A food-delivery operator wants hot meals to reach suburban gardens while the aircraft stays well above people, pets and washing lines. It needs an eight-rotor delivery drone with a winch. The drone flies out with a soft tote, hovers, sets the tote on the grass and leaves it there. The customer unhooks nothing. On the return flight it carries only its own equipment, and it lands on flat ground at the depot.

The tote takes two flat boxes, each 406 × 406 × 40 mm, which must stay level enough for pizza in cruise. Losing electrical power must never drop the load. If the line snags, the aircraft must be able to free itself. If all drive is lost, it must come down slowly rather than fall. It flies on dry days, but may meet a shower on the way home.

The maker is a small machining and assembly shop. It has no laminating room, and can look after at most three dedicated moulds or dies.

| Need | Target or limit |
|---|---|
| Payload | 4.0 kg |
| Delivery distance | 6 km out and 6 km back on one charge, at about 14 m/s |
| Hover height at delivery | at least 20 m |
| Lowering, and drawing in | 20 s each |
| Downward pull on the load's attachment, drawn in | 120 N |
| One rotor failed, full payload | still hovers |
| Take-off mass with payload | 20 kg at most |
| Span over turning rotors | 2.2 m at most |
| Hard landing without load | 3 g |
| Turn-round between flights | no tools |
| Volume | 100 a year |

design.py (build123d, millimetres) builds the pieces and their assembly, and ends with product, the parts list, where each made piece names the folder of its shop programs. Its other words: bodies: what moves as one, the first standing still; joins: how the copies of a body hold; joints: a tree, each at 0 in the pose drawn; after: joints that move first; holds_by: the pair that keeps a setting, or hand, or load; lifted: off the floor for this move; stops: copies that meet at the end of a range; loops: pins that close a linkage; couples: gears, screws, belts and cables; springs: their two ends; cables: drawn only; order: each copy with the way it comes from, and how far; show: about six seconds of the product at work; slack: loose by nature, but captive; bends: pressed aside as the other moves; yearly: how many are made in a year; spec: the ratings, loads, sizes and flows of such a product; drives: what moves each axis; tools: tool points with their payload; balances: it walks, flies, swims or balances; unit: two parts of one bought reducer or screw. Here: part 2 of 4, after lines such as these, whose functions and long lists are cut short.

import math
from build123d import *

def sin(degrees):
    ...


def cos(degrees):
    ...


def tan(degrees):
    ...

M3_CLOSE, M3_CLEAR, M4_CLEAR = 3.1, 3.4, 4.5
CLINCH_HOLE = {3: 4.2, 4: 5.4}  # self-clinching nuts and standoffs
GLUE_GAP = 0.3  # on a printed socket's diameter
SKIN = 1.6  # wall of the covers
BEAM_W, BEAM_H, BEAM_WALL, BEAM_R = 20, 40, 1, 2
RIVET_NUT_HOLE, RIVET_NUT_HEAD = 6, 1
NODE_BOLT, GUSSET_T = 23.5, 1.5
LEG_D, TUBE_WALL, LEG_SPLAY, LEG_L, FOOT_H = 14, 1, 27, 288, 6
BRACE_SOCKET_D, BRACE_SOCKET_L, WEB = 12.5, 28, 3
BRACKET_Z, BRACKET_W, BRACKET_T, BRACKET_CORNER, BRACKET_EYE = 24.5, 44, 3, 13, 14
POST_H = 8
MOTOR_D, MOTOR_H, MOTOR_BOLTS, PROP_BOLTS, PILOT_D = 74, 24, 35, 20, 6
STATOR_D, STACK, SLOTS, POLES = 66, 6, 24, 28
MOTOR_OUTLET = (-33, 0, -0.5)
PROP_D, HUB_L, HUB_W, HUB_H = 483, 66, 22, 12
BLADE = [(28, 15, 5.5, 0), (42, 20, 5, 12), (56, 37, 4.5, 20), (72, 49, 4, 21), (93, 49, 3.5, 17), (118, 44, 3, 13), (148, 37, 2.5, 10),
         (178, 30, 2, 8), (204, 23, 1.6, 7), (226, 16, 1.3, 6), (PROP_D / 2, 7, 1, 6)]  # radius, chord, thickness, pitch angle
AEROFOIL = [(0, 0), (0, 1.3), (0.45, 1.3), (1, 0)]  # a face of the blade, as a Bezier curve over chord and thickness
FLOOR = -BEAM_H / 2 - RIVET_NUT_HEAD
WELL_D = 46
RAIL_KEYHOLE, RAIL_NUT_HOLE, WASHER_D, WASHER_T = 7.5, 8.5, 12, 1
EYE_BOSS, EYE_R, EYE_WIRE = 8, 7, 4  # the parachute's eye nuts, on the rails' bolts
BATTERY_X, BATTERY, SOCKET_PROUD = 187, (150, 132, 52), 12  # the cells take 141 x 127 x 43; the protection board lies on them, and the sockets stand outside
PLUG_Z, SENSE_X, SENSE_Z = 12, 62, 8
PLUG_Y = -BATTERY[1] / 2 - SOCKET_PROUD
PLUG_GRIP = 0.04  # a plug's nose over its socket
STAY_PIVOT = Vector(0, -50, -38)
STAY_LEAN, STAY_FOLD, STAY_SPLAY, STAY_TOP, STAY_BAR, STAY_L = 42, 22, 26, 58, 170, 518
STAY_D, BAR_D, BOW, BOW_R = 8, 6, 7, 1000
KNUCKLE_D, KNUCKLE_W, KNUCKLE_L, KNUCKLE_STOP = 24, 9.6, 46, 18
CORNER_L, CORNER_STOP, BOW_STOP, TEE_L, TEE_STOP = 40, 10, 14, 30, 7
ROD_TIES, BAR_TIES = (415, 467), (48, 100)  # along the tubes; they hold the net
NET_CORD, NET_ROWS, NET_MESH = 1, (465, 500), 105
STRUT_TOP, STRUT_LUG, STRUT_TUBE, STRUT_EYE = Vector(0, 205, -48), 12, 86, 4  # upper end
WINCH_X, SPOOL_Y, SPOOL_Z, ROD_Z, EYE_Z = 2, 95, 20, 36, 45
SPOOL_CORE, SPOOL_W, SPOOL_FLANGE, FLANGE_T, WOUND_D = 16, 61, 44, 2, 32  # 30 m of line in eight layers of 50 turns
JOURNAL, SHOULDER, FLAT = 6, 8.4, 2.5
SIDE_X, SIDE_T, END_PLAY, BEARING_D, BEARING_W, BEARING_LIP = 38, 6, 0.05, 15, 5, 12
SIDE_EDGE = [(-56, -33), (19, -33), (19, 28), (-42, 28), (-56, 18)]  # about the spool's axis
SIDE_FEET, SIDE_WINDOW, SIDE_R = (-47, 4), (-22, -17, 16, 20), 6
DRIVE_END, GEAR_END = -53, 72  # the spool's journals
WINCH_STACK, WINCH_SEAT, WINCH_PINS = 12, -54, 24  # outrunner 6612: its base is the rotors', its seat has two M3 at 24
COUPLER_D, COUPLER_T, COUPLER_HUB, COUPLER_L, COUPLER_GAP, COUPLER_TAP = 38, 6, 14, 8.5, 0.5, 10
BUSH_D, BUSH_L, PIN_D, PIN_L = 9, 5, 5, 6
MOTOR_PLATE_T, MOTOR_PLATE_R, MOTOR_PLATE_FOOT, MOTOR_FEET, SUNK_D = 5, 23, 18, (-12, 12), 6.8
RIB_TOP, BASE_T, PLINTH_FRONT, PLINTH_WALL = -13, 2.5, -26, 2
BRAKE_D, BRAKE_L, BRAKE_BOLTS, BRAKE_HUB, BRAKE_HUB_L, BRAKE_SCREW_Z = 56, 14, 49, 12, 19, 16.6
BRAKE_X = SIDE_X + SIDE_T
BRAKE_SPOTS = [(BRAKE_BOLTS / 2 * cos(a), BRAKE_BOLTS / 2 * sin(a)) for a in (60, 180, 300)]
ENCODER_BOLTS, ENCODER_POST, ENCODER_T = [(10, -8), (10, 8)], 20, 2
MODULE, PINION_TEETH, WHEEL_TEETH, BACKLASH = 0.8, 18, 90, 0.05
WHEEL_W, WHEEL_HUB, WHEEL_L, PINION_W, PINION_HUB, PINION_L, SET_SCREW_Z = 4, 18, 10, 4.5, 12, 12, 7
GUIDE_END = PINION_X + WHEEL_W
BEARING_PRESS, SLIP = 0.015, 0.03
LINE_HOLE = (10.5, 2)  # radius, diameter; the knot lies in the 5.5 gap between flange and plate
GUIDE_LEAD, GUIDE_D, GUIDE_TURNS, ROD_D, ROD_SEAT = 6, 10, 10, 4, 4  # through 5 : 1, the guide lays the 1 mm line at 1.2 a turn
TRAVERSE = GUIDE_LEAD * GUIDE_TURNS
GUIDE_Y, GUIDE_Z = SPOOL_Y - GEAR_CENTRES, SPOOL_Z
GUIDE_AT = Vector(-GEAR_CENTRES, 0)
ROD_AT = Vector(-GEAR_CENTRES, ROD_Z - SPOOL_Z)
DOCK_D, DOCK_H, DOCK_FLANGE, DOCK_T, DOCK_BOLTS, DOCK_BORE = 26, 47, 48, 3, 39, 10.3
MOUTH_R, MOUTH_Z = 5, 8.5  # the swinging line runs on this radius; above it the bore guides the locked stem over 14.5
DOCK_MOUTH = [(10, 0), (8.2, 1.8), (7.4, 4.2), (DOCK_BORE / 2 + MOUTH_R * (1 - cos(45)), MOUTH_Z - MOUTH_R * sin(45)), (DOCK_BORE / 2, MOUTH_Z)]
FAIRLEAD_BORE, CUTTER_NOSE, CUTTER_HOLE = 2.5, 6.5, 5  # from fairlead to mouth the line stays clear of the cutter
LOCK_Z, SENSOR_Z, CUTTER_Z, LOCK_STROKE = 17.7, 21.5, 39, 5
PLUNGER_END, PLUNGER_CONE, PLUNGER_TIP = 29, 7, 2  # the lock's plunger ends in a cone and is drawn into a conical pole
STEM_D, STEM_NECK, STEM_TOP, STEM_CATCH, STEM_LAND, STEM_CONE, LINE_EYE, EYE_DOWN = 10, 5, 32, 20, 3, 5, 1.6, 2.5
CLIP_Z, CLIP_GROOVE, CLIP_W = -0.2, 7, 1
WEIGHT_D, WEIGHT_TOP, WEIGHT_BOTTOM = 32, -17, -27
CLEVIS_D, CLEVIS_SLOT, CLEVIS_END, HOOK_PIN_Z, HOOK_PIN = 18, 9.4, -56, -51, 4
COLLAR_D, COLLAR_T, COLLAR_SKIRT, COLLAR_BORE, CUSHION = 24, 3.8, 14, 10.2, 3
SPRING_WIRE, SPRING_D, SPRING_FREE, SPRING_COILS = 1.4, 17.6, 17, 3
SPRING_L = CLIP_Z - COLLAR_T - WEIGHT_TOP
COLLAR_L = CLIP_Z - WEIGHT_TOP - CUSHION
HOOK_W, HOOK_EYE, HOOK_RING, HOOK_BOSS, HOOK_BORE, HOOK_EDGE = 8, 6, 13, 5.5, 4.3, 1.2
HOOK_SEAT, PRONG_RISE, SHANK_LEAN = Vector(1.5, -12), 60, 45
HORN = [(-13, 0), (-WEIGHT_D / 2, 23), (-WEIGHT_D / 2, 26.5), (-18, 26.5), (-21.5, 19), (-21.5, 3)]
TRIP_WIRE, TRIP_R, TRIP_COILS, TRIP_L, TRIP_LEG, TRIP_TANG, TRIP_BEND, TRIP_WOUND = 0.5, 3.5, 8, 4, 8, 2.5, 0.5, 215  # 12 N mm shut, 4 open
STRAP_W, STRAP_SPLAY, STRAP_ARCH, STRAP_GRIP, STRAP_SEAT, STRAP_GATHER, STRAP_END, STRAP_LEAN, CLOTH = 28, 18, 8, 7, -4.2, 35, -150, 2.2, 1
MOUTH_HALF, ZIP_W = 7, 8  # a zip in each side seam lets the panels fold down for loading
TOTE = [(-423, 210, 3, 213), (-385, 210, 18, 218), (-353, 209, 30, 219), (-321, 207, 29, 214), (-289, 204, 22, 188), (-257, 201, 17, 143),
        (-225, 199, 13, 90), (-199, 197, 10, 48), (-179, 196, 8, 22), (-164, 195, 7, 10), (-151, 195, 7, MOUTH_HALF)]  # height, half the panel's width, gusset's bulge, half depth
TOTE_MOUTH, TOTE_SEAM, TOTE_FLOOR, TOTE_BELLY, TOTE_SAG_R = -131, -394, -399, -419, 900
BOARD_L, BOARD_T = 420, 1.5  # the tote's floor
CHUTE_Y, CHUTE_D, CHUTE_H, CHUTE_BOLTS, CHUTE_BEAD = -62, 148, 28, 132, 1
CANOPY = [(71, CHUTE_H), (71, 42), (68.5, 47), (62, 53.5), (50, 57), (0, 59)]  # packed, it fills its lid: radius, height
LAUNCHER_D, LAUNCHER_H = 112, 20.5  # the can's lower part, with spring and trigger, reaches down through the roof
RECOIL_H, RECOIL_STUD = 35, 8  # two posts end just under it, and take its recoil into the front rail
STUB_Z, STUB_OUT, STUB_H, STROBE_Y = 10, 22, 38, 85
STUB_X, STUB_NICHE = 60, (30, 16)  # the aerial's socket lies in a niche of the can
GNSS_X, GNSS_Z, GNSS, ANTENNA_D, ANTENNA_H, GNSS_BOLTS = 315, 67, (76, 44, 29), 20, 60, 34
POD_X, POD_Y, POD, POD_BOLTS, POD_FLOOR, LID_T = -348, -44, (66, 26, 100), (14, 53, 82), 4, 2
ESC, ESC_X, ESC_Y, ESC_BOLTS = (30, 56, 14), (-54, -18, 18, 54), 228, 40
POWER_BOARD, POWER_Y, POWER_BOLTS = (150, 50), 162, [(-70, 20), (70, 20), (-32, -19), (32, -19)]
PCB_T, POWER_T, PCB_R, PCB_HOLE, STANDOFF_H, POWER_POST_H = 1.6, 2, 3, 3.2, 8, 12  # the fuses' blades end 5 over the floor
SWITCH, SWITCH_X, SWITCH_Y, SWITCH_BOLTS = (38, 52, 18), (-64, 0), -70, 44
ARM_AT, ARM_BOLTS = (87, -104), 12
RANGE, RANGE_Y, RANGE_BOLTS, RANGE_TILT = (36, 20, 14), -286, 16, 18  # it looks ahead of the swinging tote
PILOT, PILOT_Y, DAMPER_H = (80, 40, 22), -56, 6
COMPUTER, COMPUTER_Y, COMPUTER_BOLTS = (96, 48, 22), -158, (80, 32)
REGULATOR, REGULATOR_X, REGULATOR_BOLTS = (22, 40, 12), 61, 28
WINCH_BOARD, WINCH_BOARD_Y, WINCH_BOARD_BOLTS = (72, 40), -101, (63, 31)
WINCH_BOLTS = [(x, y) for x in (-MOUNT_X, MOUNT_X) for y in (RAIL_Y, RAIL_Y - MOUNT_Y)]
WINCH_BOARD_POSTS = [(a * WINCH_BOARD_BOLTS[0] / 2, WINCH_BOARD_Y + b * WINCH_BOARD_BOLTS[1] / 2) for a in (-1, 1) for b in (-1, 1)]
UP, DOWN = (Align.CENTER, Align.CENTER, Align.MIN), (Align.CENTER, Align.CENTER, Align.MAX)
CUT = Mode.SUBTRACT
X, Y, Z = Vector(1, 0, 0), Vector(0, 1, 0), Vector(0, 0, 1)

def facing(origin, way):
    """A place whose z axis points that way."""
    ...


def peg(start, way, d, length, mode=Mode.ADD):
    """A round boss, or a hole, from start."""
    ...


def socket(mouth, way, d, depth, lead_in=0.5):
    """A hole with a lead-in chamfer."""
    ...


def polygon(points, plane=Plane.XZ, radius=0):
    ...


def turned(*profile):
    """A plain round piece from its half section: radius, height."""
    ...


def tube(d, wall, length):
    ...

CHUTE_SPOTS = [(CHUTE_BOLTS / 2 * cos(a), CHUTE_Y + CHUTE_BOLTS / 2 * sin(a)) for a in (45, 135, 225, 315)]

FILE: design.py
def make_pod_lid():
    """y runs up the pod, z out of it."""
    wide, _, high = POD
    with BuildPart() as piece:
        with BuildSketch():
            RectangleRounded(wide, high, 5, align=(Align.CENTER, Align.MIN))
        extrude(amount=LID_T)
        chamfer(piece.faces().sort_by(Axis.Z)[-1].edges(), 0.8)
        with BuildSketch(), Locations((0, (high + POD_FLOOR - SKIN) / 2)):  # locating rim
            RectangleRounded(wide - 2 * SKIN - 0.6, high - POD_FLOOR - SKIN - 0.6, 3.2)
            RectangleRounded(wide - 2 * SKIN - 3.6, high - POD_FLOOR - SKIN - 3.6, 1.7, mode=CUT)
        extrude(amount=-3)
        with Locations(*[(0, z) for z in POD_BOLTS]):
            Hole(M3_CLEAR / 2)
    return piece.part


# ---------------------------------------------------------------- stay: x across, y down the stay

ROD_WAY = Vector(sin(STAY_SPLAY), cos(STAY_SPLAY), 0)
BOW_WAY = Vector(-cos(BOW), sin(BOW), 0)
STAY_ROD_L = round(STAY_L / cos(STAY_SPLAY) - KNUCKLE_STOP - CORNER_STOP - 0.2)
TEE_X, CORNER_X = (STAY_TOP + y * tan(STAY_SPLAY) for y in (STAY_BAR, STAY_L))
CROSSBAR_L = round(2 * (TEE_X - TEE_STOP) - 0.5)
BOW_STRAIGHT = round((CORNER_X - BOW_R * sin(BOW)) / cos(BOW) - BOW_STOP - 0.5)
BOW_END = Vector(BOW_R * sin(BOW), BOW_R * (cos(BOW) - 1), 0) - BOW_WAY * BOW_STRAIGHT  # from the bow's middle
BOW_Y = STAY_L + (CORNER_X - BOW_END.X) * tan(BOW) - BOW_END.Y


def make_stay_rod():
    return tube(STAY_D, TUBE_WALL, STAY_ROD_L)


def make_crossbar():
    return tube(BAR_D, TUBE_WALL, CROSSBAR_L)


def make_bottom_bar():
    knee = BOW_END + BOW_WAY * BOW_STRAIGHT
    with BuildPart() as piece:
        with BuildLine():
            Line(BOW_END, knee)
            ThreePointArc(knee, (0, 0), (-knee.X, knee.Y))
            Line((-knee.X, knee.Y), (-BOW_END.X, BOW_END.Y))
        with BuildSketch(Plane(BOW_END, z_dir=BOW_WAY)):
            Circle(BAR_D / 2)
            Circle(BAR_D / 2 - TUBE_WALL, mode=CUT)
        sweep()
    return piece.part


def make_stay_knuckle():
    with BuildPart() as piece:
        peg(X * -KNUCKLE_W / 2, X, KNUCKLE_D, KNUCKLE_W)
        chamfer(piece.edges().filter_by(GeomType.CIRCLE), 1)
        with Locations(facing(ROD_WAY * 9, ROD_WAY)):
            Cone(8, 6, KNUCKLE_L - 9, align=UP)
        socket(ROD_WAY * KNUCKLE_L, -ROD_WAY, STAY_D + GLUE_GAP, KNUCKLE_L - KNUCKLE_STOP)
        peg(X * KNUCKLE_W / 2, X, 12, 12, CUT)
        socket(X * KNUCKLE_W / 2, -X, 6.3, KNUCKLE_D)
    return piece.part


def make_stay_tee():
    with BuildPart() as piece:
        peg(ROD_WAY * -TEE_L / 2, ROD_WAY, STAY_D + 4, TEE_L)
        peg((0, 0, 0), -X, BAR_D + 4, 22)
        socket(X * -22, X, BAR_D + GLUE_GAP, 22 - TEE_STOP)
        socket(ROD_WAY * -TEE_L / 2, ROD_WAY, STAY_D + GLUE_GAP, TEE_L)
    return piece.part


def make_stay_corner():
    with BuildPart() as piece:
        peg(ROD_WAY * 4, -ROD_WAY, STAY_D + 4.5, CORNER_L + 4)
        peg((0, 0, 0), BOW_WAY, BAR_D + 4.5, CORNER_L)
        web = [Vector(), ROD_WAY * -32, (BOW_WAY - ROD_WAY) * 13, BOW_WAY * 36]
        extrude(polygon([(p.X, p.Y) for p in web], Plane.XY), WEB / 2, both=True)
        socket(ROD_WAY * -CORNER_L, ROD_WAY, STAY_D + GLUE_GAP, CORNER_L - CORNER_STOP)
        socket(BOW_WAY * CORNER_L, -BOW_WAY, BAR_D + GLUE_GAP, CORNER_L - BOW_STOP)
    return piece.part


def make_strut_lug():
    """On the middle of the crossbar: a fork for the gas spring's eye."""
    with BuildPart() as piece:
        peg(X * -15, X, BAR_D + 4, 30)
        with BuildSketch(Plane.YZ), Locations((0, STRUT_LUG / 2)):
            SlotCenterToCenter(STRUT_LUG, 11, rotation=90)
        extrude(amount=6, both=True)
        with Locations((0, 0, STRUT_LUG - 5.5)):
            Box(STRUT_EYE + 0.6, 20, 20, align=UP, mode=CUT)
        socket(X * -15, X, BAR_D + GLUE_GAP, 30)
        peg((-10, 0, STRUT_LUG), X, 4.3, 20, CUT)
    return piece.part


# ---------------------------------------------------------------- winch

WINCH_MOTOR_H = MOTOR_H + WINCH_STACK - STACK
MOTOR_X = WINCH_SEAT - WINCH_MOTOR_H  # the winch motor's mounting face
PLATE_FEET = ([(WINCH_X + s * (SIDE_X + SIDE_T / 2), SPOOL_Y + y) for s in (-1, 1) for y in SIDE_FEET]
              + [(WINCH_X + MOTOR_X - MOTOR_PLATE_T / 2, SPOOL_Y + y) for y in MOTOR_FEET])
FOOT_THREAD, FOOT_DRILL = 9, 11


def make_winch_base():
    """Ribs for the three plates, and the dock's plinth, which butts on the side plates against the line's pull."""
    left, right, motor = (PLATE_FEET[k][0] for k in (0, 2, 4))
    back = SPOOL_Y + SIDE_EDGE[0][0]
    edge = [(left - 5, PLINTH_FRONT), (right + 5, PLINTH_FRONT), (right + 5, 115), (motor - 5, 115), (motor - 5, 75), (left - 5, 75)]
    with BuildPart() as piece:
        with BuildSketch(Plane.XY.offset(FLOOR)):
            add(polygon(edge, Plane.XY, 4))
            with Locations((WINCH_X, 72)):
                RectangleRounded(56, 66, 8, mode=CUT)
        extrude(amount=BASE_T)
        for x, y, long, thick, inward in ((left, 76, 76, SIDE_T, 1), (right, 76, 76, SIDE_T, -1), (motor, SPOOL_Y, 36, MOTOR_PLATE_T, 1)):
            with Locations((x, y, FLOOR)):
                Box(9.4, long, RIB_TOP - FLOOR, align=UP)
            with Locations((x + inward * (thick / 2 + 1), y - long / 2 + 18, FLOOR)):  # a kerb locates the plate
                Box(2, 30, RIB_TOP - FLOOR + 2, align=UP)
        with BuildSketch(Plane((WINCH_X, (PLINTH_FRONT + back) / 2, FLOOR)), mode=Mode.PRIVATE) as plinth:
            RectangleRounded(right - left + 10, back - PLINTH_FRONT, 4)
        extrude(plinth.sketch, -FLOOR)
        extrude(offset(plinth.sketch, -PLINTH_WALL, mode=Mode.PRIVATE), -FLOOR - BASE_T, Z, mode=CUT)
        tower = [(0, FLOOR), (DOCK_FLANGE / 2 + 1, FLOOR), (DOCK_FLANGE / 2, 0), (0, 0)]
        revolve(polygon(tower), Axis.Z)
        revolve(polygon([(0, FLOOR), (WELL_D / 2, FLOOR), (14, -8), (14, 0), (0, 0)]), Axis.Z, mode=CUT)
        with PolarLocations(DOCK_BOLTS / 2, 4, 45):
            Cylinder(2, 7, align=DOWN, mode=CUT)  # heat-set inserts M3
        for x, y in WINCH_BOLTS:
            peg((x, y, FLOOR), Z, 12, (0 if y < back else RIB_TOP) - FLOOR)
            peg((x, y, FLOOR), Z, 5, RIB_TOP - FLOOR, CUT)  # heat-set insert M4
        with Locations(*[(x, y, FLOOR) for x, y in PLATE_FEET]):
            Cylinder(3.1, 3.5, align=UP, mode=CUT)
            Cylinder(M3_CLEAR / 2, 12, align=UP, mode=CUT)
    return piece.part


def side_outline():
    with BuildSketch() as outline:
        Polygon(*SIDE_EDGE, align=None)
        fillet(outline.vertices().sort_by(Axis.Y)[2:], SIDE_R)
        with Locations(SIDE_WINDOW[:2]):
            RectangleRounded(*SIDE_WINDOW[2:], 4, mode=CUT)
    return outline.sketch


def side_plate(geared):
    """About the spool's axis; the bearings go in from the face toward the spool."""
    face, way = (Vector(), Z) if geared else (Z * SIDE_T, -Z)
    with BuildPart() as piece:
        extrude(side_outline(), SIDE_T)
        for centre in (Vector(), GUIDE_AT):
            socket(face + centre, way, BEARING_D - BEARING_PRESS, BEARING_W, 0.3)  # N7 seats of 696 bearings
            peg(face + centre, way, BEARING_LIP, SIDE_T, CUT)
        socket(face + ROD_AT, way, ROD_D + 0.1, ROD_SEAT, 0.3)
        for x in SIDE_FEET:
            peg((x, SIDE_EDGE[0][1], SIDE_T / 2), Y, 3, FOOT_THREAD, CUT)
            peg((x, SIDE_EDGE[0][1], SIDE_T / 2), Y, 2.5, FOOT_DRILL, CUT)
        if geared:
            for spot in BRAKE_SPOTS:
                peg((*spot, 0), Z, 3, SIDE_T, CUT)
    return piece.part


def make_drive_plate():
    return side_plate(False)


def make_gear_plate():
    return side_plate(True)


def motor_plate_outline():
    with BuildSketch() as outline:
        Circle(MOTOR_PLATE_R)
        Rectangle(2 * MOTOR_PLATE_FOOT, SPOOL_Z - RIB_TOP, align=(Align.CENTER, Align.MAX))
        fillet(outline.vertices().filter_by(lambda v: RIB_TOP - SPOOL_Z + 1 < v.Y < -1), SIDE_R)
    return outline.sketch


def make_motor_plate():
    with BuildPart() as piece:
        extrude(motor_plate_outline(), MOTOR_PLATE_T)
        Hole(BRACKET_EYE / 2)
        with Locations(Rot(180, 0, 0)), PolarLocations(MOTOR_BOLTS / 2, 4):
            CounterSinkHole(M3_CLEAR / 2, SUNK_D / 2, MOTOR_PLATE_T, 90)
        for x in MOTOR_FEET:
            peg((x, RIB_TOP - SPOOL_Z, MOTOR_PLATE_T / 2), Y, 3, FOOT_THREAD, CUT)
            peg((x, RIB_TOP - SPOOL_Z, MOTOR_PLATE_T / 2), Y, 2.5, FOOT_DRILL, CUT)
    return piece.part


def spool_end(end):
    """The half section from a flange's rim to the journal's end, for an end at that distance from the middle."""
    rim, face, stop = SPOOL_FLANGE / 2, SPOOL_W / 2 + FLANGE_T, SIDE_X - END_PLAY
    return [(rim, face - 0.4), (rim - 0.4, face), (SHOULDER / 2, face), (SHOULDER / 2, stop), (JOURNAL / 2, stop), (JOURNAL / 2, end - 0.4), (JOURNAL / 2 - 0.4, end)]


FLAT_L, FLAT_WAYS = 6.5, (-X, Y)
SPOOL_FLATS = [(way, DRIVE_END, DRIVE_END + FLAT_L) for way in FLAT_WAYS] + [(Y, BRAKE_X, GEAR_END)]  # for the coupler; for brake and pinion


def make_spool():
    barrel = [(SPOOL_FLANGE / 2, -SPOOL_W / 2), (SPOOL_CORE / 2, -SPOOL_W / 2), (SPOOL_CORE / 2, SPOOL_W / 2), (SPOOL_FLANGE / 2, SPOOL_W / 2)]
    with BuildPart() as piece:
        revolve(polygon([(0, DRIVE_END), *[(r, -z) for r, z in spool_end(-DRIVE_END)[::-1]], *barrel, *spool_end(GEAR_END), (0, GEAR_END)]), Axis.Z)
        for way, start, end in SPOOL_FLATS:
            with Locations(Plane(way * FLAT + Z * start, x_dir=way, z_dir=Z)):
                Box(2, JOURNAL, end - start, align=(Align.MIN, Align.CENTER, Align.MIN), mode=CUT)
        peg((LINE_HOLE[0], 0, SPOOL_W / 2), Z, LINE_HOLE[1], FLANGE_T, CUT)  # the line's end is tied here
    return piece.part


COUPLER_TURN = 45
COUPLER_BOLTS = [Vector(s * WINCH_PINS / 2, 0).rotate(Axis.Z, COUPLER_TURN) for s in (1, -1)]
COUPLER_PROFILE = [(COUPLER_HUB / 2 - 0.4, COUPLER_L), (COUPLER_HUB / 2, COUPLER_L - 0.4), (COUPLER_HUB / 2, COUPLER_T), (COUPLER_D / 2, COUPLER_T), (COUPLER_D / 2, 0)]


def make_coupler():
    """Sits on the spool's journal. Two pins on the motor drive it through rubber bushes, which take up what the shafts are out of line."""
    with BuildPart() as piece:
        revolve(polygon([(0, COUPLER_L), *COUPLER_PROFILE, (0, 0)]), Axis.Z)
        socket(Z * COUPLER_L, -Z, JOURNAL + SLIP, COUPLER_L, 0.3)
        with Locations(*COUPLER_BOLTS):
            Hole(BUSH_D / 2)
        for way in FLAT_WAYS:
            peg(Z * COUPLER_T / 2, way, 3, COUPLER_TAP, CUT)
            peg(Z * COUPLER_T / 2 + way * COUPLER_TAP, way, M3_CLEAR, COUPLER_D, CUT)
    return piece.part


def teeth(count):
    """An involute spur gear of 20 degrees, with a tooth on +x."""
    pitch = MODULE * count / 2
    base, top, root = pitch * cos(20), pitch + MODULE, pitch - 1.25 * MODULE

    def flank(r, side):
        press = math.acos(min(base / r, 1))
        angle = (math.pi * MODULE / 2 - BACKLASH) / (2 * pitch) + tan(20) - math.radians(20) - math.tan(press) + press
        return Vector(r * math.cos(angle), side * r * math.sin(angle))

    start = max(base, root)
    with BuildSketch() as gear:
        with BuildLine():
            for k in range(count):
                def spot(r, side, step=0):
                    return flank(r, side).rotate(Axis.Z, 360 * (k + step) / count)
                for side in (-1, 1):
                    ThreePointArc(spot(start, side), spot(pitch, side), spot(top, side))
                    if start > root:
                        Line(spot(root, side), spot(start, side))
                Line(spot(top, -1), spot(top, 1))
                Line(spot(root, 1), spot(root, -1, 1))
        make_face()
    return gear.sketch


def make_spool_pinion():
    """Slides on the spool's journal, with a set screw on its flat; the encoder's magnet is glued into its end."""
    with BuildPart() as piece:
        extrude(teeth(PINION_TEETH), PINION_W)
        Cylinder(PINION_HUB / 2, PINION_L, align=UP)
        socket(Z * PINION_L, -Z, JOURNAL + SLIP, PINION_L, 0.3)
        peg(Z * SET_SCREW_Z, Y, 3, PINION_HUB, CUT)
    return piece.part


def make_guide_wheel():
    with BuildPart() as piece:
        extrude(teeth(WHEEL_TEETH), WHEEL_W)
        Cylinder(WHEEL_HUB / 2, WHEEL_L, align=UP)
        socket(Z * WHEEL_L, -Z, JOURNAL + SLIP, WHEEL_L, 0.3)
        peg(Z * SET_SCREW_Z, -X, 3, WHEEL_HUB, CUT)
    return piece.part


NUT_BLOCK, NUT_BOLTS = (14, 24, 18), 16
ROD_L = 2 * (SIDE_X + ROD_SEAT) - 0.4


def make_line_guide():
    """Stands on the pawl nut and slides on the rod; from the nut's top."""
    seat = GUIDE_Z + NUT_BLOCK[2] / 2
    with BuildPart() as piece:
        Box(*NUT_BLOCK[:2], 3, align=UP)
        fillet(piece.edges().filter_by(Axis.Z), 2)
        Box(NUT_BLOCK[0], 6, EYE_Z - seat, align=UP)
        peg((0, -3, EYE_Z - seat), Y, NUT_BLOCK[0] - 2, 6)
        peg((-NUT_BLOCK[0] / 2, 0, ROD_Z - seat), X, ROD_D + 4.4, NUT_BLOCK[0])
        socket((NUT_BLOCK[0] / 2, 0, ROD_Z - seat), -X, ROD_D + 0.4, NUT_BLOCK[0], 0.3)
        socket((0, 3, EYE_Z - seat), -Y, 6 + GLUE_GAP, 6, 0.3)
        with GridLocations(0, NUT_BOLTS, 1, 2):
            Cylinder(M3_CLEAR / 2, 3, align=UP, mode=CUT)
    return piece.part


def make_guide_rod():
    with BuildPart() as piece:
        Cylinder(ROD_D / 2, ROD_L)
    return piece.part


DOCK_TAPS = [(X, LOCK_Z, 8, 1.25), (-X, SENSOR_Z, 5, 0.5), (-X, CUTTER_Z, 8, 1.25)]  # lock, home sensor, line cutter: way, height, size, pitch
DOCK_PROFILE = [(DOCK_D / 2 - 0.5, DOCK_H), (DOCK_D / 2, DOCK_H - 0.5), (DOCK_D / 2, DOCK_T), (DOCK_FLANGE / 2, DOCK_T)]


def make_dock():
    with BuildPart() as piece:
        with BuildSketch(Plane.XZ):
            with BuildLine():
                Polyline(DOCK_MOUTH[-1], (DOCK_BORE / 2, DOCK_H), *DOCK_PROFILE, (DOCK_FLANGE / 2, 0), *DOCK_MOUTH[:-1])
                RadiusArc(*DOCK_MOUTH[-2:], MOUTH_R)
            make_face()
        revolve(axis=Axis.Z)
        with PolarLocations(DOCK_BOLTS / 2, 4, 45):
            Hole(M3_CLEAR / 2)
        for way, z, d, _ in DOCK_TAPS:
            peg(Z * z, way, d, DOCK_D, CUT)
    return piece.part


STEM_HEAD = [(STEM_NECK / 2 - 0.4, STEM_TOP), (STEM_NECK / 2, STEM_TOP - 0.4), (STEM_NECK / 2, STEM_CATCH + STEM_LAND + STEM_CONE), (STEM_D / 2, STEM_CATCH + STEM_LAND)]
STEM_WAIST = (STEM_CATCH, STEM_CATCH - CUSHION - 5)  # clear of the lock pin through the buffer's whole stroke
STEM_FOOT = [(STEM_D / 2, WEIGHT_TOP), (WEIGHT_D / 2 - 1, WEIGHT_TOP), (WEIGHT_D / 2, WEIGHT_TOP - 1), (WEIGHT_D / 2, WEIGHT_BOTTOM),
             (CLEVIS_D / 2, WEIGHT_BOTTOM), (CLEVIS_D / 2, CLEVIS_END + 2), (CLEVIS_D / 2 - 2, CLEVIS_END)]


def make_hook_stem():
    """The hardened cone that the lock catches, the weight that draws the line out, and the hook's clevis."""
    stem, neck = STEM_D / 2, STEM_NECK / 2
    with BuildPart() as piece:
        revolve(polygon([(0, STEM_TOP), *STEM_HEAD, (stem, STEM_WAIST[0]), (neck, STEM_WAIST[0]), (neck, STEM_WAIST[1]), (stem, STEM_WAIST[1]),
                         (stem, CLIP_Z + CLIP_W), (CLIP_GROOVE / 2, CLIP_Z + CLIP_W), (CLIP_GROOVE / 2, CLIP_Z), (stem, CLIP_Z), *STEM_FOOT, (0, CLEVIS_END)]), Axis.Z)
        with Locations(Z * CLEVIS_END):
            Box(CLEVIS_SLOT, WEIGHT_D, WEIGHT_BOTTOM - CLEVIS_END, align=UP, mode=CUT)
        peg((-CLEVIS_D, 0, HOOK_PIN_Z), X, HOOK_PIN, 2 * CLEVIS_D, CUT)
        peg((0, -STEM_D, STEM_TOP - EYE_DOWN), Y, LINE_EYE, 2 * STEM_D, CUT)
    return piece.part


COLLAR_PROFILE = [(COLLAR_SKIRT / 2 - 0.4, -COLLAR_L), (COLLAR_SKIRT / 2, 0.4 - COLLAR_L), (COLLAR_SKIRT / 2, -COLLAR_T), (COLLAR_D / 2, -COLLAR_T),
                  (COLLAR_D / 2, -1), (COLLAR_D / 2 - 1, 0)]


def make_buffer_collar():
    """From its top face down."""
    return turned((COLLAR_BORE / 2, -COLLAR_L), *COLLAR_PROFILE, (COLLAR_BORE / 2, 0))


def make_buffer_spring():
    return tube(SPRING_D, SPRING_WIRE, SPRING_L)


def round_about(centre, radius, angle):
    return Vector(centre) + Vector(cos(angle), sin(angle)) * radius


TRIP_WAY = Vector(0, sin(SHANK_LEAN), -cos(SHANK_LEAN))  # both legs of the hook's spring lie along the shank
TRIP_ROOT = Vector(0, cos(SHANK_LEAN), sin(SHANK_LEAN)) * TRIP_R
TRIP_X = (HOOK_W + CLEVIS_SLOT) / 4  # the fixed leg lies between hook and clevis, and its tang round the clevis's edge
TRIP_REACH = (math.sqrt(CLEVIS_D ** 2 - CLEVIS_SLOT ** 2) / 2 + TRIP_WIRE / 2 + TRIP_ROOT.Y) / TRIP_WAY.Y
TRIP_ENDS = (TRIP_ROOT + X * TRIP_X - TRIP_WAY * TRIP_REACH, TRIP_ROOT + X * (TRIP_X - TRIP_L) + TRIP_WAY * TRIP_LEG)


def make_hook():
    """A ring that is open toward its horn; x runs along its pin."""
    mouth = 270 - PRONG_RISE
    with BuildPart() as piece:
        with BuildSketch(Plane.YZ):
            with BuildLine():
                Polyline(round_about(HOOK_SEAT, HOOK_EYE, mouth), *HORN, round_about(HOOK_SEAT, HOOK_RING, mouth))
                back = CenterArc(HOOK_SEAT, HOOK_RING, mouth, 360 + SHANK_LEAN - mouth)
                boss = CenterArc((0, 0), HOOK_BOSS, SHANK_LEAN, 210)
                eye = CenterArc(HOOK_SEAT, HOOK_EYE, mouth, 225)
                Line(back @ 1, boss @ 0)
                Line(boss @ 1, eye @ 1)
            make_face()
        extrude(amount=HOOK_W / 2, both=True)
        seat = piece.edges().filter_by(GeomType.CIRCLE).filter_by(lambda e: abs(e.radius - HOOK_EYE) < 0.01)
        fillet(seat, HOOK_EDGE)
        peg(X * -HOOK_W, X, HOOK_BORE, 2 * HOOK_W, CUT)
        peg(X * (HOOK_W / 2 - TRIP_L), X, 2 * (TRIP_R + TRIP_WIRE + 0.2), TRIP_L, CUT)
        with Locations(Plane(TRIP_ROOT + TRIP_ROOT.normalized() * TRIP_WIRE / 2 + X * HOOK_W / 2, x_dir=TRIP_WAY, z_dir=X)):  # the spring's leg presses on this slot's outer wall
            Box(TRIP_LEG + 0.5, 1.2, TRIP_L, align=(Align.MIN, Align.MAX, Align.MAX), mode=CUT)
    return piece.part


def make_hook_spring():
    knee, tip = TRIP_ENDS
    with BuildPart() as piece:
        with BuildLine() as fixed:
            FilletPolyline(knee + X * TRIP_TANG, knee, TRIP_ROOT + X * TRIP_X, radius=TRIP_BEND)
        with BuildSketch(Plane(knee + X * TRIP_TANG, z_dir=X)):
            Circle(TRIP_WIRE / 2)
        sweep(path=fixed.wire())
        peg(tip, -TRIP_WAY, TRIP_WIRE, TRIP_LEG)
        with Locations(facing(X * (TRIP_X - TRIP_L - TRIP_WIRE / 2 - 0.02), X)):
            add(tube(2 * TRIP_R + TRIP_WIRE + 0.04, TRIP_WIRE + 0.04, TRIP_L + TRIP_WIRE + 0.04))
    return piece.part

# ---------------------------------------------------------------- tote

def tote_section(z, half, bulge, deep):
    with BuildSketch(Plane.XY.offset(z)) as section:
        with BuildLine():
            for side in (1, -1):
                Line((-half, side * deep), (half, side * deep))
                turns = [-90 + 22.5 * k for k in range(9)]
                Spline(*[(side * (half + bulge * cos(t)), deep * sin(t)) for t in turns])
        make_face()
    return section.sketch


def tote_body(inset, mouth):
    """The tote as a solid; inset gives the room inside its cloth."""
    rows = []
    for k, (z, half, bulge, deep) in enumerate(TOTE):
        near, far = TOTE[max(k - 1, 0)], TOTE[min(k + 1, len(TOTE) - 1)]
        slant = 1 if k == len(TOTE) - 1 else math.hypot(1, (far[3] - near[3]) / (far[0] - near[0]))
        rows.append((z, half - 0.8 * inset, bulge - 0.2 * inset, deep - inset * slant))
    with BuildSketch(Plane.XZ) as sag:  # the cloth sags between the floor's ends
        with Locations((0, TOTE_BELLY + TOTE_SAG_R)):
            Circle(TOTE_SAG_R - inset)
        with Locations((0, TOTE_FLOOR + inset)):
            Rectangle(2 * BOARD_L, BOARD_L, align=(Align.CENTER, Align.MIN))
    with BuildPart() as solid:
        loft([tote_section(*row) for row in rows])
        extrude(tote_section(*rows[-1]), mouth - rows[-1][0], Z)
        extrude(sag.sketch, BOARD_L, both=True, mode=Mode.INTERSECT)
    return solid.part


def tote_cloth():
    outside, inside = tote_body(0, TOTE_MOUTH), tote_body(CLOTH, TOTE_MOUTH + 1)
    with BuildPart() as cloth:
        add(outside)
        add(inside, mode=CUT)
    return cloth.part


def make_tote_panel():
    with BuildPart() as piece:
        add(tote_cloth())
        split(bisect_by=Plane.XY.offset(TOTE_SEAM))
        split(bisect_by=Plane.XZ.offset(ZIP_W / 2))
    return piece.part


def make_tote_bottom():
    with BuildPart() as piece:
        add(tote_cloth())
        split(bisect_by=Plane.XY.offset(TOTE_SEAM), keep=Keep.BOTTOM)
    return piece.part


def make_tote_zip():
    with BuildPart() as piece:
        add(tote_cloth())
        with Locations(Z * TOTE_SEAM):
            Box(BOARD_L, ZIP_W, -TOTE_SEAM, align=(Align.MIN, Align.CENTER, Align.MIN), mode=Mode.INTERSECT)
        with Locations((TOTE[-1][1] + TOTE[-1][2], 0, TOTE_MOUTH - 8)):
            Box(4, ZIP_W - 2, 10)
    return piece.part


STRAP_KNEE = TOTE_MOUTH + 5  # where a handle leaves its panel


def strap_outline(plane):
    """An arch and two splayed legs, gathered where they lie in the hook."""
    centre, down, out = Vector(0, STRAP_SEAT - STRAP_ARCH), Vector(sin(STRAP_SPLAY), -cos(STRAP_SPLAY)), Vector(cos(STRAP_SPLAY), sin(STRAP_SPLAY))
    inner = centre + out * STRAP_ARCH
    outer = inner + out * STRAP_W + down * STRAP_GATHER
    feet = [p + down * (STRAP_END - p.Y) / down.Y for p in (inner, outer)]
    shoulder = round_about(centre, STRAP_ARCH + STRAP_GRIP, 50)
    with BuildSketch(plane) as outline:
        with BuildLine():
            for side in (-1, 1):
                Polyline(*[(side * p.X, p.Y) for p in (inner, *feet, outer, shoulder)])
            for end, top in ((inner, STRAP_SEAT), (shoulder, STRAP_SEAT + STRAP_GRIP)):
                ThreePointArc(end, (0, top), (-end.X, end.Y))
        make_face()
    return outline.sketch


def make_tote_strap():
    """A handle, sewn by both ends to the inside of one panel."""
    face, top = CLOTH - MOUTH_HALF, STRAP_SEAT + STRAP_GRIP + 1
    side = [(face, STRAP_END), (face, STRAP_KNEE), (face + (top - STRAP_KNEE) * tan(STRAP_LEAN), top)]
    with BuildPart() as piece:
        extrude(strap_outline(Plane.XZ), MOUTH_HALF, both=True)
        extrude(polygon(side + [(y + CLOTH, z) for y, z in side[::-1]], Plane.YZ), BOARD_L, both=True, mode=Mode.INTERSECT)
    return piece.part


def make_tote_floor():
    with BuildPart() as piece:
        with BuildSketch():
            RectangleRounded(BOARD_L, BOARD_L, 20)
        extrude(amount=BOARD_T)
    return piece.part


def circuit_board(size, thickness, holes):
    with BuildPart() as piece:
        with BuildSketch():
            RectangleRounded(*size, PCB_R)
            with Locations(*holes):
                Circle(PCB_HOLE / 2, mode=CUT)
        extrude(amount=thickness)
    return piece.part


def make_power_board():
    return circuit_board(POWER_BOARD, POWER_T, POWER_BOLTS)


def make_winch_board():
    return circuit_board(WINCH_BOARD, PCB_T, [(x, y - WINCH_BOARD_Y) for x, y in WINCH_BOARD_POSTS])


# ---------------------------------------------------------------- bought units

def make_motor_base(stack=STACK):
    more = stack - STACK
    with BuildPart() as piece:
        revolve(polygon([(8, 0), (22, 0), (34, 3.5), (34, 4.3), (21, 4.3), (21, 6), (11, 6), (11, 19 + more), (8, 19 + more), (8, 14 + more), (7, 14 + more), (7, 7), (8, 7)]), Axis.Z)
        with PolarLocations(27.5, 6, 30):
            Box(7, 15, 12, mode=CUT)  # air windows
        with PolarLocations(MOTOR_BOLTS / 2, 4):
            Cylinder(1.5, 6, align=UP, mode=CUT)
        peg(MOTOR_OUTLET, X, 7, 9)
    return piece.part


def make_motor_stator(stack=STACK):
    with BuildPart() as piece:
        with BuildSketch(Plane.XY.offset(9)):
            Circle(STATOR_D / 2)
            with PolarLocations(STATOR_D / 2 - 5, SLOTS, 180 / SLOTS):
                Rectangle(11, 1, mode=CUT)
            Circle(11, mode=CUT)
        extrude(amount=stack)
        with Locations((0, 0, 9 + stack / 2)), PolarLocations(STATOR_D / 2 - 6, SLOTS):
            Box(9, 4.6, stack + 4.5)  # the coils
    return piece.part


def make_motor_bell(stack=STACK, bolts=PROP_BOLTS, pilot=3):
    rim, more = MOTOR_D / 2, stack - STACK
    inside = [(3.98, 19.05), (5, 19.05), (5, 20), (15, 20), (15, 21), (rim - 1.5, 18.5)]
    outside = [(rim, 18.5), (rim - 2, 20.5), (15, 23), (15, MOTOR_H), (0, MOTOR_H)]
    with BuildPart() as piece:
        revolve(polygon([(0, 1), (5, 1), (5, 1.95), (3.98, 1.95), *[(r, z + more) for r, z in inside], (rim - 1.5, 4.8), (rim, 4.8), *[(r, z + more) for r, z in outside]]), Axis.Z)
        with Locations((0, 0, 9 + stack / 2)), PolarLocations(rim - 2.3, POLES):
            Box(2.6, 6, stack + 1)  # the magnets
        with BuildSketch(Plane.XY.offset(18 + more)), PolarLocations(24.5, 6, 30):
            Trapezoid(22, 13, 66, rotation=90)  # air windows between six spokes
        extrude(amount=6, mode=CUT)
        if pilot:
            peg(Z * (MOTOR_H + more), Z, PILOT_D, pilot)
        with Locations((0, 0, MOTOR_H + more)), GridLocations(bolts, 0, 2, 1):
            Cylinder(1.5, 4, align=DOWN, mode=CUT)
    return piece.part


BRAKE_DISC = (20, 2, 4.5)  # radius, and its two faces


def make_brake():
    """Springs press its disc on the plate at z = 0; the coil in its back draws them off."""
    radius, low, high = BRAKE_DISC
    bore, rim = BRAKE_HUB / 2 + 0.5, BRAKE_D / 2
    with BuildPart() as piece:
        revolve(polygon([(bore, 0), (rim, 0), (rim, low), (rim - 0.6, low), (rim - 0.6, high), (rim, high), (rim, BRAKE_L - 0.5), (rim - 0.5, BRAKE_L),
                         (bore, BRAKE_L), (bore, high), (radius + 0.5, high), (radius + 0.5, low), (bore, low)]), Axis.Z)
        with Locations(*BRAKE_SPOTS):
            Hole(M3_CLEAR / 2)
        for spot in ENCODER_BOLTS:
            peg((*spot, BRAKE_L), -Z, 3, 5, CUT)
    return piece.part


def make_brake_disc():
    """Its hub has a D bore for the journal's flat."""
    radius, low, high = BRAKE_DISC
    with BuildPart() as piece:
        peg(Z * 0.5, Z, BRAKE_HUB, BRAKE_HUB_L - 0.5)
        peg(Z * (low + 0.1), Z, 2 * radius, high - low - 0.2)
        with BuildSketch():
            Circle((JOURNAL + SLIP) / 2)
            with Locations((0, FLAT + SLIP)):
                Rectangle(JOURNAL, JOURNAL, align=(Align.CENTER, Align.MIN), mode=CUT)
        extrude(amount=BRAKE_HUB_L, mode=CUT)
        peg(Z * BRAKE_SCREW_Z, Y, 3, BRAKE_HUB, CUT)
    return piece.part


def propeller(hand):
    """Two folding blades in a hub, blowing toward -z; hand is 1 if it turns anticlockwise from above."""
    with BuildPart() as blade:
        for r, chord, thick, pitch in BLADE:
            leading = Vector(hand * (7.5 + 0.15 * (chord - 15)), min((r - BLADE[0][0]) / 8, 3))
            back, up = Vector(-hand * cos(pitch), -sin(pitch)), Vector(-hand * sin(pitch), cos(pitch))
            with BuildSketch(Plane.YZ.offset(r)):
                with BuildLine():
                    for share in (0.65, -0.35):
                        Bezier(*[leading + back * chord * u + up * thick * share * v for u, v in AEROFOIL])
                make_face()
        loft()
    with BuildPart() as piece:
        with BuildSketch():
            SlotOverall(HUB_L, HUB_W)
            Circle(HUB_W / 2 + 4)
        extrude(amount=HUB_H / 2, both=True)
        with GridLocations(HUB_L, 0, 2, 1):
            Box(HUB_L - 32, 2 * HUB_W, HUB_H - 5, mode=CUT)
        with GridLocations(HUB_L - HUB_W + 4, 0, 2, 1):
            Cylinder(8.5, HUB_H - 5)  # blade roots
            Cylinder(3.5, HUB_H + 3)  # their pivot bolts
        with PolarLocations(0, 2):
            add(blade.part)
        Hole(PILOT_D / 2 + 0.02)
        with GridLocations(PROP_BOLTS, 0, 2, 1):
            Hole(1.6)
    return piece.part


def make_upper_propeller():
    return propeller(-1)


def make_lower_propeller():
    return propeller(1)


def case(size, radius, taps=(), deep=5):
    """An electronic unit's case, standing on z = 0, with M3 holes in its base."""
    with BuildPart() as piece:
        Box(*size, align=UP)
        fillet(piece.edges().filter_by(Axis.Z), radius)
        chamfer(piece.faces().sort_by(Axis.Z)[-1].edges(), radius / 3)
        for x, y in taps:
            peg((x, y, 0), Z, 3, deep + 1, CUT)
    return piece.part


def pair(spacing, along):
    return [(s * spacing / 2 * along.X, s * spacing / 2 * along.Y) for s in (-1, 1)]


COMPUTER_TAPS = [(a * COMPUTER_BOLTS[0] / 2, b * COMPUTER_BOLTS[1] / 2) for a in (-1, 1) for b in (-1, 1)]
CHUTE_TAPS = [(x, y - CHUTE_Y) for x, y in CHUTE_SPOTS]


def finned(size, taps, fins):
    with BuildPart() as piece:
        add(case(size, 2, taps))
        with Locations(Z * size[2]), GridLocations(size[0] / (fins + 1), 0, fins, 1):
            Box(2, size[1] - 12, 4, align=DOWN, mode=CUT)
    return piece.part


def make_speed_controller():
    return finned(ESC, pair(ESC_BOLTS, Y), 6)


def make_mission_computer():
    return finned(COMPUTER, COMPUTER_TAPS, 15)


def make_regulator():
    return finned(REGULATOR, pair(REGULATOR_BOLTS, Y), 4)


def make_flight_controller():
    with BuildPart() as piece:
        add(case((*PILOT[:2], PILOT[2] - 8), 3))
        add(case((38, 36, PILOT[2]), 4))  # the inertial sensors' cube
    return piece.part


def make_cut_off_switch():
    with BuildPart() as piece:
        add(case(SWITCH, 3, pair(SWITCH_BOLTS, Y)))
        with Locations(Z * SWITCH[2]):
            Box(16, 14, 16, align=UP)  # battery terminals
    return piece.part


def make_battery():
    sockets = [(0, PLUG_Z, 18, 8, 9)] + [(s * SENSE_X, SENSE_Z, 10, 6, 5) for s in (-1, 1)]  # XT90, monitor and charger: x, z, width, depth, height
    with BuildPart() as piece:
        Box(*BATTERY, align=UP)
        fillet(piece.edges(), 3)
        for x, z, wide, deep, high in sockets:
            with Locations((x, PLUG_Y, z)):
                Box(wide + 4, SOCKET_PROUD, high + 4, align=(Align.CENTER, Align.MIN, Align.CENTER))
                Box(wide, 2 * deep, high, mode=CUT)
    return piece.part


def plug(body, nose, shift=0):
    """Its nose points to +y from y = 0."""
    with BuildPart() as piece:
        with Locations((shift, 0, 0)):
            Box(*body, align=(Align.CENTER, Align.MAX, Align.CENTER))
        chamfer(piece.edges(), 1.2)
        Box(nose[0] + PLUG_GRIP, nose[1], nose[2] + PLUG_GRIP, align=(Align.CENTER, Align.MIN, Align.CENTER))
    return piece.part


def make_battery_plug():
    return plug((46, 16, 16), (18, 8, 9), -11)


def make_monitor_plug():
    return plug((14, 16, 10), (10, 6, 5))


def make_lead_plug():
    """A mated pair in a monitor lead, which runs along z."""
    with BuildPart() as piece:
        Box(7, 11, 18)
        chamfer(piece.edges(), 1)
        Box(8.4, 12.4, 5)
        Hole(1.5)
    return piece.part


def make_arming_plug():
    return plug((20, 24, 11), (16, 8, 6))


def make_arming_socket():
    with BuildPart() as piece:
        add(case((18, 22, 14), 1.5, pair(ARM_BOLTS, Y)))
        with Locations((9, 0, 9.5)):
            Box(16, 16, 6, mode=CUT)
    return piece.part


def make_rangefinder():
    with BuildPart() as piece:
        add(case(RANGE, 5, pair(RANGE_BOLTS, X)))
        with Locations(Z * RANGE[2]), GridLocations(16, 0, 2, 1):
            Cylinder(5.5, 3, mode=CUT)  # lenses
    return piece.part


def make_receiver():
    with BuildPart() as piece:
        add(case(GNSS, 5, pair(GNSS_BOLTS, Y)))
        peg(Z * GNSS[2], -Z, 6, 8, CUT)
    return piece.part


def make_antenna():
    r = ANTENNA_D / 2
    return turned((0, -6), (3, -6), (3, 0), (r + 1, 0), (r + 1, 6), (r, 9), (r, ANTENNA_H - 2), (r - 2, ANTENNA_H), (0, ANTENNA_H))


def make_stub_antenna():
    """An elbow that screws into the parachute's side; the whip stands along x."""
    whip = [(0, -3.5), (3.5, -3.5), (3.5, 8), (2.8, 12), (2.2, STUB_H - 1), (1.2, STUB_H), (0, STUB_H)]
    with BuildPart() as piece:
        add(turned((0, -6), (3, -6), (3, 0), (4.5, 0), (4.5, 8), (3, 10), (3, STUB_OUT), (0, STUB_OUT)))
        revolve(polygon(whip, Plane(Z * STUB_OUT, x_dir=Y, z_dir=-Z)), Axis(Z * STUB_OUT, X))
    return piece.part


def make_strobe():
    return turned((0, -7), (6, -7), (6, 0), (16, 0), (16, 6), (14, 12), (9, 16), (0, 18))


def make_modem():
    return case((22, 74, 12), 2)


def make_parachute():
    r, low = CHUTE_D / 2, LAUNCHER_D / 2
    launcher = [(0, -LAUNCHER_H), (low - 2, -LAUNCHER_H), (low, 2 - LAUNCHER_H), (low, 0)]
    with BuildPart() as piece:
        revolve(polygon([*launcher, (r - 1, 0), (r, 1), (r, CHUTE_H - 4.5), (r + CHUTE_BEAD, CHUTE_H - 3), (r + CHUTE_BEAD, CHUTE_H - 1), (r, CHUTE_H), *CANOPY]), Axis.Z)
        for x, y in CHUTE_TAPS:
            peg((x, y, 0), Z, 3, 8, CUT)
        with Locations((STUB_X, 0, STUB_Z)):
            Box(r - STUB_X, *STUB_NICHE, align=(Align.MIN, Align.CENTER, Align.CENTER), mode=CUT)
        peg((STUB_X, 0, STUB_Z), -X, 6, 8, CUT)
    return piece.part


def make_guide_screw():
    """A right-hand and a left-hand groove cross twice a turn, and run into each other at both ends, where the pawl turns back."""
    r, half, stop = GUIDE_D / 2, TRAVERSE / 2 + 0.7, SIDE_X - END_PLAY
    with BuildPart() as diamond:  # one land between the grooves
        Cylinder(r, GUIDE_LEAD)
        extrude(polygon([(-r + 0.1, 0), (0, -GUIDE_LEAD / 2 + 0.7), (r - 0.1, 0), (0, GUIDE_LEAD / 2 - 0.7)]), r, Y, mode=Mode.INTERSECT)
    with BuildPart() as piece:
        revolve(polygon([(0, -SIDE_X - BEARING_W), (JOURNAL / 2, -SIDE_X - BEARING_W), (JOURNAL / 2, -stop), (SHOULDER / 2, -stop), (SHOULDER / 2, 1 - stop), (r, 1 - stop),
                         (r, -half), (r - 1, -half), (r - 1, half), (r, half), (r, stop - 1), (SHOULDER / 2, stop - 1), (SHOULDER / 2, stop), (JOURNAL / 2, stop),
                         (JOURNAL / 2, GUIDE_END), (0, GUIDE_END)]), Axis.Z)
        with Locations(*[Pos(0, 0, (GUIDE_LEAD * k - TRAVERSE) / 2) * Rot(0, 0, 180 * k) for k in range(2 * GUIDE_TURNS + 1)]):
            add(diamond.part)
        with Locations((-FLAT, 0, GUIDE_END)):
            Box(2, JOURNAL, WHEEL_L, align=(Align.MAX, Align.CENTER, Align.MAX), mode=CUT)
    return piece.part


def make_pawl_nut():
    with BuildPart() as piece:
        Box(*NUT_BLOCK)
        chamfer(piece.edges().filter_by(Axis.X).group_by(Axis.Z)[0], 4)
        peg((0, 0, 0), -Z, 9, 13)  # the pawl's cap
        peg(X * -NUT_BLOCK[0], X, GUIDE_D + 0.1, 2 * NUT_BLOCK[0], CUT)
        for x, y in pair(NUT_BOLTS, Y):
            peg((x, y, NUT_BLOCK[2] / 2), -Z, 3, 9, CUT)
    return piece.part


def make_encoder():
    """About the spool's axis, looking along -z."""
    with BuildPart() as piece:
        with BuildSketch(), Locations((2, 0)):
            RectangleRounded(26, 26, 3)
        extrude(amount=ENCODER_T)
        Box(8, 8, 2, align=DOWN)
        with Locations(*ENCODER_BOLTS):
            Hole(1.6)
    return piece.part


def make_lock_solenoid():
    seat = PLUNGER_END + LOCK_STROKE
    with BuildPart() as piece:
        revolve(polygon([(2.05, 0), (4, 0), (4, 10), (8, 10), (8, 37), (7, 38), (0, 38),
                         (0, seat), (PLUNGER_TIP / 2 + 0.05, seat), (3.55, seat - PLUNGER_CONE), (3.55, 12), (2.05, 12)]), Axis.Z)
        with BuildSketch(Plane.XY.offset(7)):
            RegularPolygon(6, 6, major_radius=False)
            Circle(3, mode=CUT)
        extrude(amount=3)
    return piece.part


def make_lock_pin():
    return turned((0, -3.3), (1.8, -3.3), (2, -3.1), (2, 12), (3.5, 12), (3.5, PLUNGER_END - PLUNGER_CONE), (PLUNGER_TIP / 2, PLUNGER_END), (0, PLUNGER_END))


SENSOR_FACE = 5.5  # from the dock's axis
SENSOR_SEAT = DOCK_D / 2 - SENSOR_FACE


def make_home_sensor():
    """Its jam nut is run down against the dock."""
    return turned((0, 0), (2.5, 0), (2.5, SENSOR_SEAT), (4, SENSOR_SEAT), (4, SENSOR_SEAT + 2.5), (2.5, SENSOR_SEAT + 2.5), (2.5, 22), (0, 22))


def make_line_cutter():
    """The line runs along x through the hole in its nose, which the jam nut holds upright; a charge drives a blade across it, onto the anvil at the tip."""
    tip, nose = -SENSOR_FACE - 4, CUTTER_NOSE / 2
    with BuildPart() as piece:
        add(turned((0, tip), (nose - 0.8, tip), (nose, tip + 0.8), (nose, 0), (4, 0), (4, SENSOR_SEAT), (6, SENSOR_SEAT), (6, SENSOR_SEAT + 3), (4, SENSOR_SEAT + 3), (4, 22), (0, 22)))
        peg((-4, 0, -SENSOR_FACE), X, CUTTER_HOLE, 8, CUT)
    return piece.part


def make_fairlead():
    bore = FAIRLEAD_BORE / 2
    with BuildPart() as piece:
        with BuildSketch(Plane.XZ) as section:
            Polygon((bore, -4), (DOCK_BORE / 2 - 0.05, -4), (DOCK_BORE / 2 - 0.05, 0), (10, 0), (10, 6), (bore, 6), align=None)
            fillet(section.vertices().group_by(Axis.Y)[-1], 4)
            fillet(section.vertices().group_by(Axis.Y)[0].sort_by(Axis.X)[0], 1)
        revolve(axis=Axis.Z)
    return piece.part


def make_eyelet():
    return turned((1.5, -5), (2.5, -6), (3, -6), (3, 0), (4, 0), (4, 1.2), (3, 1.2), (1.5, -1))


def make_wound_line():
    return tube(WOUND_D, (WOUND_D - SPOOL_CORE) / 2, SPOOL_W)


def strut_eye():
    """A flat eye about x at the origin, its shank along z."""
    with BuildSketch(Plane.YZ) as eye:
        with Locations((0, 4)):
            SlotCenterToCenter(8, 8, rotation=90)
        Circle(2.05, mode=CUT)
    return eye.sketch


STAY_FRAME = Location(Plane(STAY_PIVOT, x_dir=X, z_dir=(0, cos(STAY_LEAN), sin(STAY_LEAN))))
STRUT_FOOT = (STAY_FRAME * Pos(0, STAY_BAR, STRUT_LUG)).position
STRUT_L = (STRUT_FOOT - STRUT_TOP).length
STRUT_STROKE = STRUT_L - (STAY_PIVOT + (STRUT_FOOT - STAY_PIVOT).rotate(Axis.X, STAY_FOLD) - STRUT_TOP).length


def make_gas_spring_tube():
    end, seal = 11 + STRUT_TUBE, STRUT_TUBE + 1
    with BuildPart() as piece:
        revolve(polygon([(0, 11), (4, 11), (5, 13), (5, end - 1), (4, end), (2.05, end), (2.05, seal), (4.05, seal), (4.05, seal - 6 - STRUT_STROKE), (0, seal - 6 - STRUT_STROKE)]), Axis.Z)
        extrude(strut_eye(), STRUT_EYE / 2, both=True)
    return piece.part


def make_gas_spring_rod():
    piston = STRUT_L - STRUT_TUBE - 1
    with BuildPart() as piece:
        revolve(polygon([(0, 6), (1.99, 6), (1.99, piston), (4, piston), (4, piston + 6), (0, piston + 6)]), Axis.Z)
        extrude(strut_eye(), STRUT_EYE / 2, both=True)
    return piece.part


def make_foot():
    bore = LEG_D / 2 - TUBE_WALL
    rib = [(bore - 0.6, 0), (bore + 0.35, 1.2), (bore + 0.35, 3), (bore - 0.6, 3)]
    return turned((0, -16), *[(r, z + k) for z in range(-16, 0, 4) for r, k in rib], (bore - 0.6, 0), (LEG_D / 2, 0),
                  (LEG_D / 2, FOOT_H - 2), (LEG_D / 2 - 2, FOOT_H), (0, FOOT_H))


def grommet(long, wide, wall):
    """For a hole in a wall whose outer face lies on z = 0."""
    def outline(z, grow):
        with BuildSketch(Plane.XY.offset(z)) as face:
            SlotOverall(long + grow, wide + grow) if long > wide else Circle((wide + grow) / 2)
        return face.sketch

    with BuildPart() as piece:
        for z in (0, -wall - 2):
            extrude(outline(z, 4), 2)
        fillet(piece.edges().filter_by(Axis.Z, reverse=True), 0.8)
        extrude(outline(-wall, 0), wall)
        extrude(outline(-wall - 2, -4), wall + 4, mode=CUT)
    return piece.part


def make_beam_tie():
    """Round a beam and the leads that lie on it."""
    loop = [(-BEAM_W / 2, -BEAM_H / 2), (BEAM_W / 2, -BEAM_H / 2), (BEAM_W / 2, BEAM_H / 2), (4.5, BEAM_H / 2 + 4.3), (-4.5, BEAM_H / 2 + 4.3), (-BEAM_W / 2, BEAM_H / 2)]
    with BuildPart() as piece:
        with BuildSketch(Plane.YZ):
            Polygon(*loop, align=None)
            offset(amount=1.2)
            with Locations((BEAM_W / 2 + 3, 8)):
                Rectangle(5, 7)
            Polygon(*loop, align=None, mode=CUT)
        extrude(amount=2.4, both=True)
    return piece.part


def tube_tie(d):
    with BuildPart() as piece:
        add(tube(d + 2, 1, 2.5))
        with Locations((d / 2 + 2.4, 0, 1.25)):
            Box(4, 4.5, 4.5)
    return piece.part


HALVES = [Rot(0, 0, 0), Rot(0, 180, 0)]  # of the stay
ROD_TIE_AT = [half * Location(Plane(X * STAY_TOP + ROD_WAY * s, x_dir=Z.cross(ROD_WAY), z_dir=ROD_WAY)) for half in HALVES for s in ROD_TIES]
BAR_TIE_AT = [half * Location(Plane(Vector(CORNER_X, STAY_L) + BOW_WAY * s, x_dir=Z.cross(BOW_WAY), z_dir=BOW_WAY)) for half in HALVES for s in BAR_TIES]


def make_stay_net():
    """Clear cords across the stay's lower part, which the tote's floor edge leans on"""
    ties = [(at, STAY_D) for at in ROD_TIE_AT] + [(at, BAR_D) for at in BAR_TIE_AT]
    high, low, outer, inner = [(at * Pos(d / 2 + 3, 0, 1.25)).position for at, d in ties[:2] + ties[4:6]]
    cords = [((0, p.Y), p) for p in (high, low)] + [((0, y), (inner.X, y)) for y in NET_ROWS] + [(low - X * 8, outer), ((inner.X, high.Y), inner)]
    cords += [((x, high.Y), (x, NET_ROWS[-1])) for x in (0, NET_MESH)]
    with BuildPart() as piece:
        with BuildSketch():
            for start, end in [(Vector(a), Vector(b)) for a, b in cords]:
                with Locations((start + end) / 2):
                    Rectangle((end - start).length + NET_CORD, NET_CORD, rotation=math.degrees(math.atan2(end.Y - start.Y, end.X - start.X)))
            mirror(about=Plane.YZ)
        extrude(amount=NET_CORD / 2, both=True)
        for at, d in ties:
            add(at * tube_tie(d), mode=CUT)
    return piece.part


# ---------------------------------------------------------------- standard parts

def hexagon_socket(top, across):
    with BuildSketch(Plane.XY.offset(top)) as hexagon:
        RegularPolygon(across / 2, 6, major_radius=False)
    return hexagon.sketch


def shank(d, length):
    return [(0, -length), (0.38 * d, -length), (d / 2, 0.12 * d - length), (d / 2, 0)]


def make_button_screw(d, length):
    """ISO 7380."""
    with BuildPart() as piece:
        revolve(polygon([*shank(d, length), (0.95 * d, 0), (0.95 * d, 0.08 * d), (0.86 * d, 0.22 * d), (0.45 * d, 0.55 * d), (0, 0.55 * d)]), Axis.Z)
        extrude(hexagon_socket(0.55 * d, {3: 2, 4: 2.5}[d]), -0.35 * d, mode=CUT)
    return piece.part


def make_cap_screw(d, length):
    """ISO 4762."""
    head = {3: 5.5, 4: 7}[d] / 2
    with BuildPart() as piece:
        revolve(polygon([*shank(d, length), (head, 0), (head, 0.9 * d), (head - 0.1 * d, d), (0, d)]), Axis.Z)
        extrude(hexagon_socket(d, {3: 2.5, 4: 3}[d]), -0.55 * d, mode=CUT)
    return piece.part


def make_sunk_screw(length):
    """ISO 10642 M3."""
    with BuildPart() as piece:
        revolve(polygon([*shank(3, length)[:-1], (1.5, -1.86), (3.36, 0), (0, 0)]), Axis.Z)
        extrude(hexagon_socket(0, 2), -1.3, mode=CUT)
    return piece.part


def make_motor_post():
    """A hexagon standoff; its stud, on top, is screwed into the motor."""
    with BuildPart() as piece:
        extrude(hexagon_socket(0, 5.5), POST_H)
        peg(Z * POST_H, Z, 3, 6)
        peg((0, 0, 0), Z, 3, 6, CUT)
    return piece.part


def make_recoil_post():
    """A hexagon standoff; its stud, below, holds the shelf."""
    with BuildPart() as piece:
        extrude(hexagon_socket(0, 7), RECOIL_H)
        peg((0, 0, 0), -Z, 4, RECOIL_STUD)
        peg(Z * RECOIL_H, -Z, 4, RECOIL_STUD, CUT)
    return piece.part


def make_eye_nut():
    """Its eye looks along x."""
    with BuildPart() as piece:
        Cone(WASHER_D / 2, WASHER_D / 2 - 1, EYE_BOSS, align=UP)
        with Locations(Z * (EYE_BOSS + EYE_R - EYE_WIRE / 2 - 0.5)):
            Torus(EYE_R, EYE_WIRE / 2, rotation=(0, 90, 0))
        peg((0, 0, 0), Z, 4, EYE_BOSS + 1, CUT)
    return piece.part


def make_blind_rivet():
    """As set, with the end of its mandrel."""
    grip = GUSSET_T + BEAM_WALL
    return turned((0, 0.5), (1.2, 0.5), (1.2, 1.7), (2.7, 1.4), (4.2, 0.6), (4.2, 0), (2, 0), (2, -grip), (2.9, -grip - 1.6), (2.15, -grip - 4), (1.8, -grip - 4), (1.5, -grip - 5.6), (0, -grip - 5.6))


def make_set_screw(length):
    """ISO 4026 M3."""
    with BuildPart() as piece:
        revolve(polygon([*shank(3, length), (0, 0)]), Axis.Z)
        extrude(hexagon_socket(0, 1.5), -1.5, mode=CUT)
    return piece.part


def make_lock_nut(d):
    """ISO 10511."""
    across, high = {3: (5.5, 4), 4: (7, 5)}[d]
    with BuildPart() as piece:
        extrude(hexagon_socket(0, across), 0.8 * d)
        Cylinder(0.47 * across, high, align=UP)
        Hole(d / 2)
    return piece.part


def make_insert(d, length):
    return turned((d / 2, 0), (d / 2 + 0.5, 0), (d / 2 + 0.5, -length), (d / 2, -length))


def make_clinch_nut(d):
    body, high = {3: (6.3, 1.5), 4: (7.9, 2)}[d]
    return turned((d / 2, -0.9), (CLINCH_HOLE[d] / 2, -0.9), (CLINCH_HOLE[d] / 2, 0), (body / 2, 0), (body / 2, high), (d / 2, high))


def make_rivet_nut():
    return turned((2.35, RIVET_NUT_HEAD), (4.5, RIVET_NUT_HEAD), (4.5, 0), (2.95, 0), (2.95, -9.6), (2.55, -10), (2, -10), (2, -5.5), (2.35, -5.5))


def make_shoulder_screw(length):
    """ISO 7379, shoulder 6, M5; the shoulder stands on z = 0."""
    with BuildPart() as piece:
        revolve(polygon([(0, -9.5), (2, -9.5), (2.5, -9), (2.5, -2.4), (1.93, -2.4), (1.93, 0), (3, 0), (3, length), (5, length), (5, length + 4.1), (4.6, length + 4.5), (0, length + 4.5)]), Axis.Z)
        extrude(hexagon_socket(length + 4.5, 3), -2.4, mode=CUT)
    return piece.part
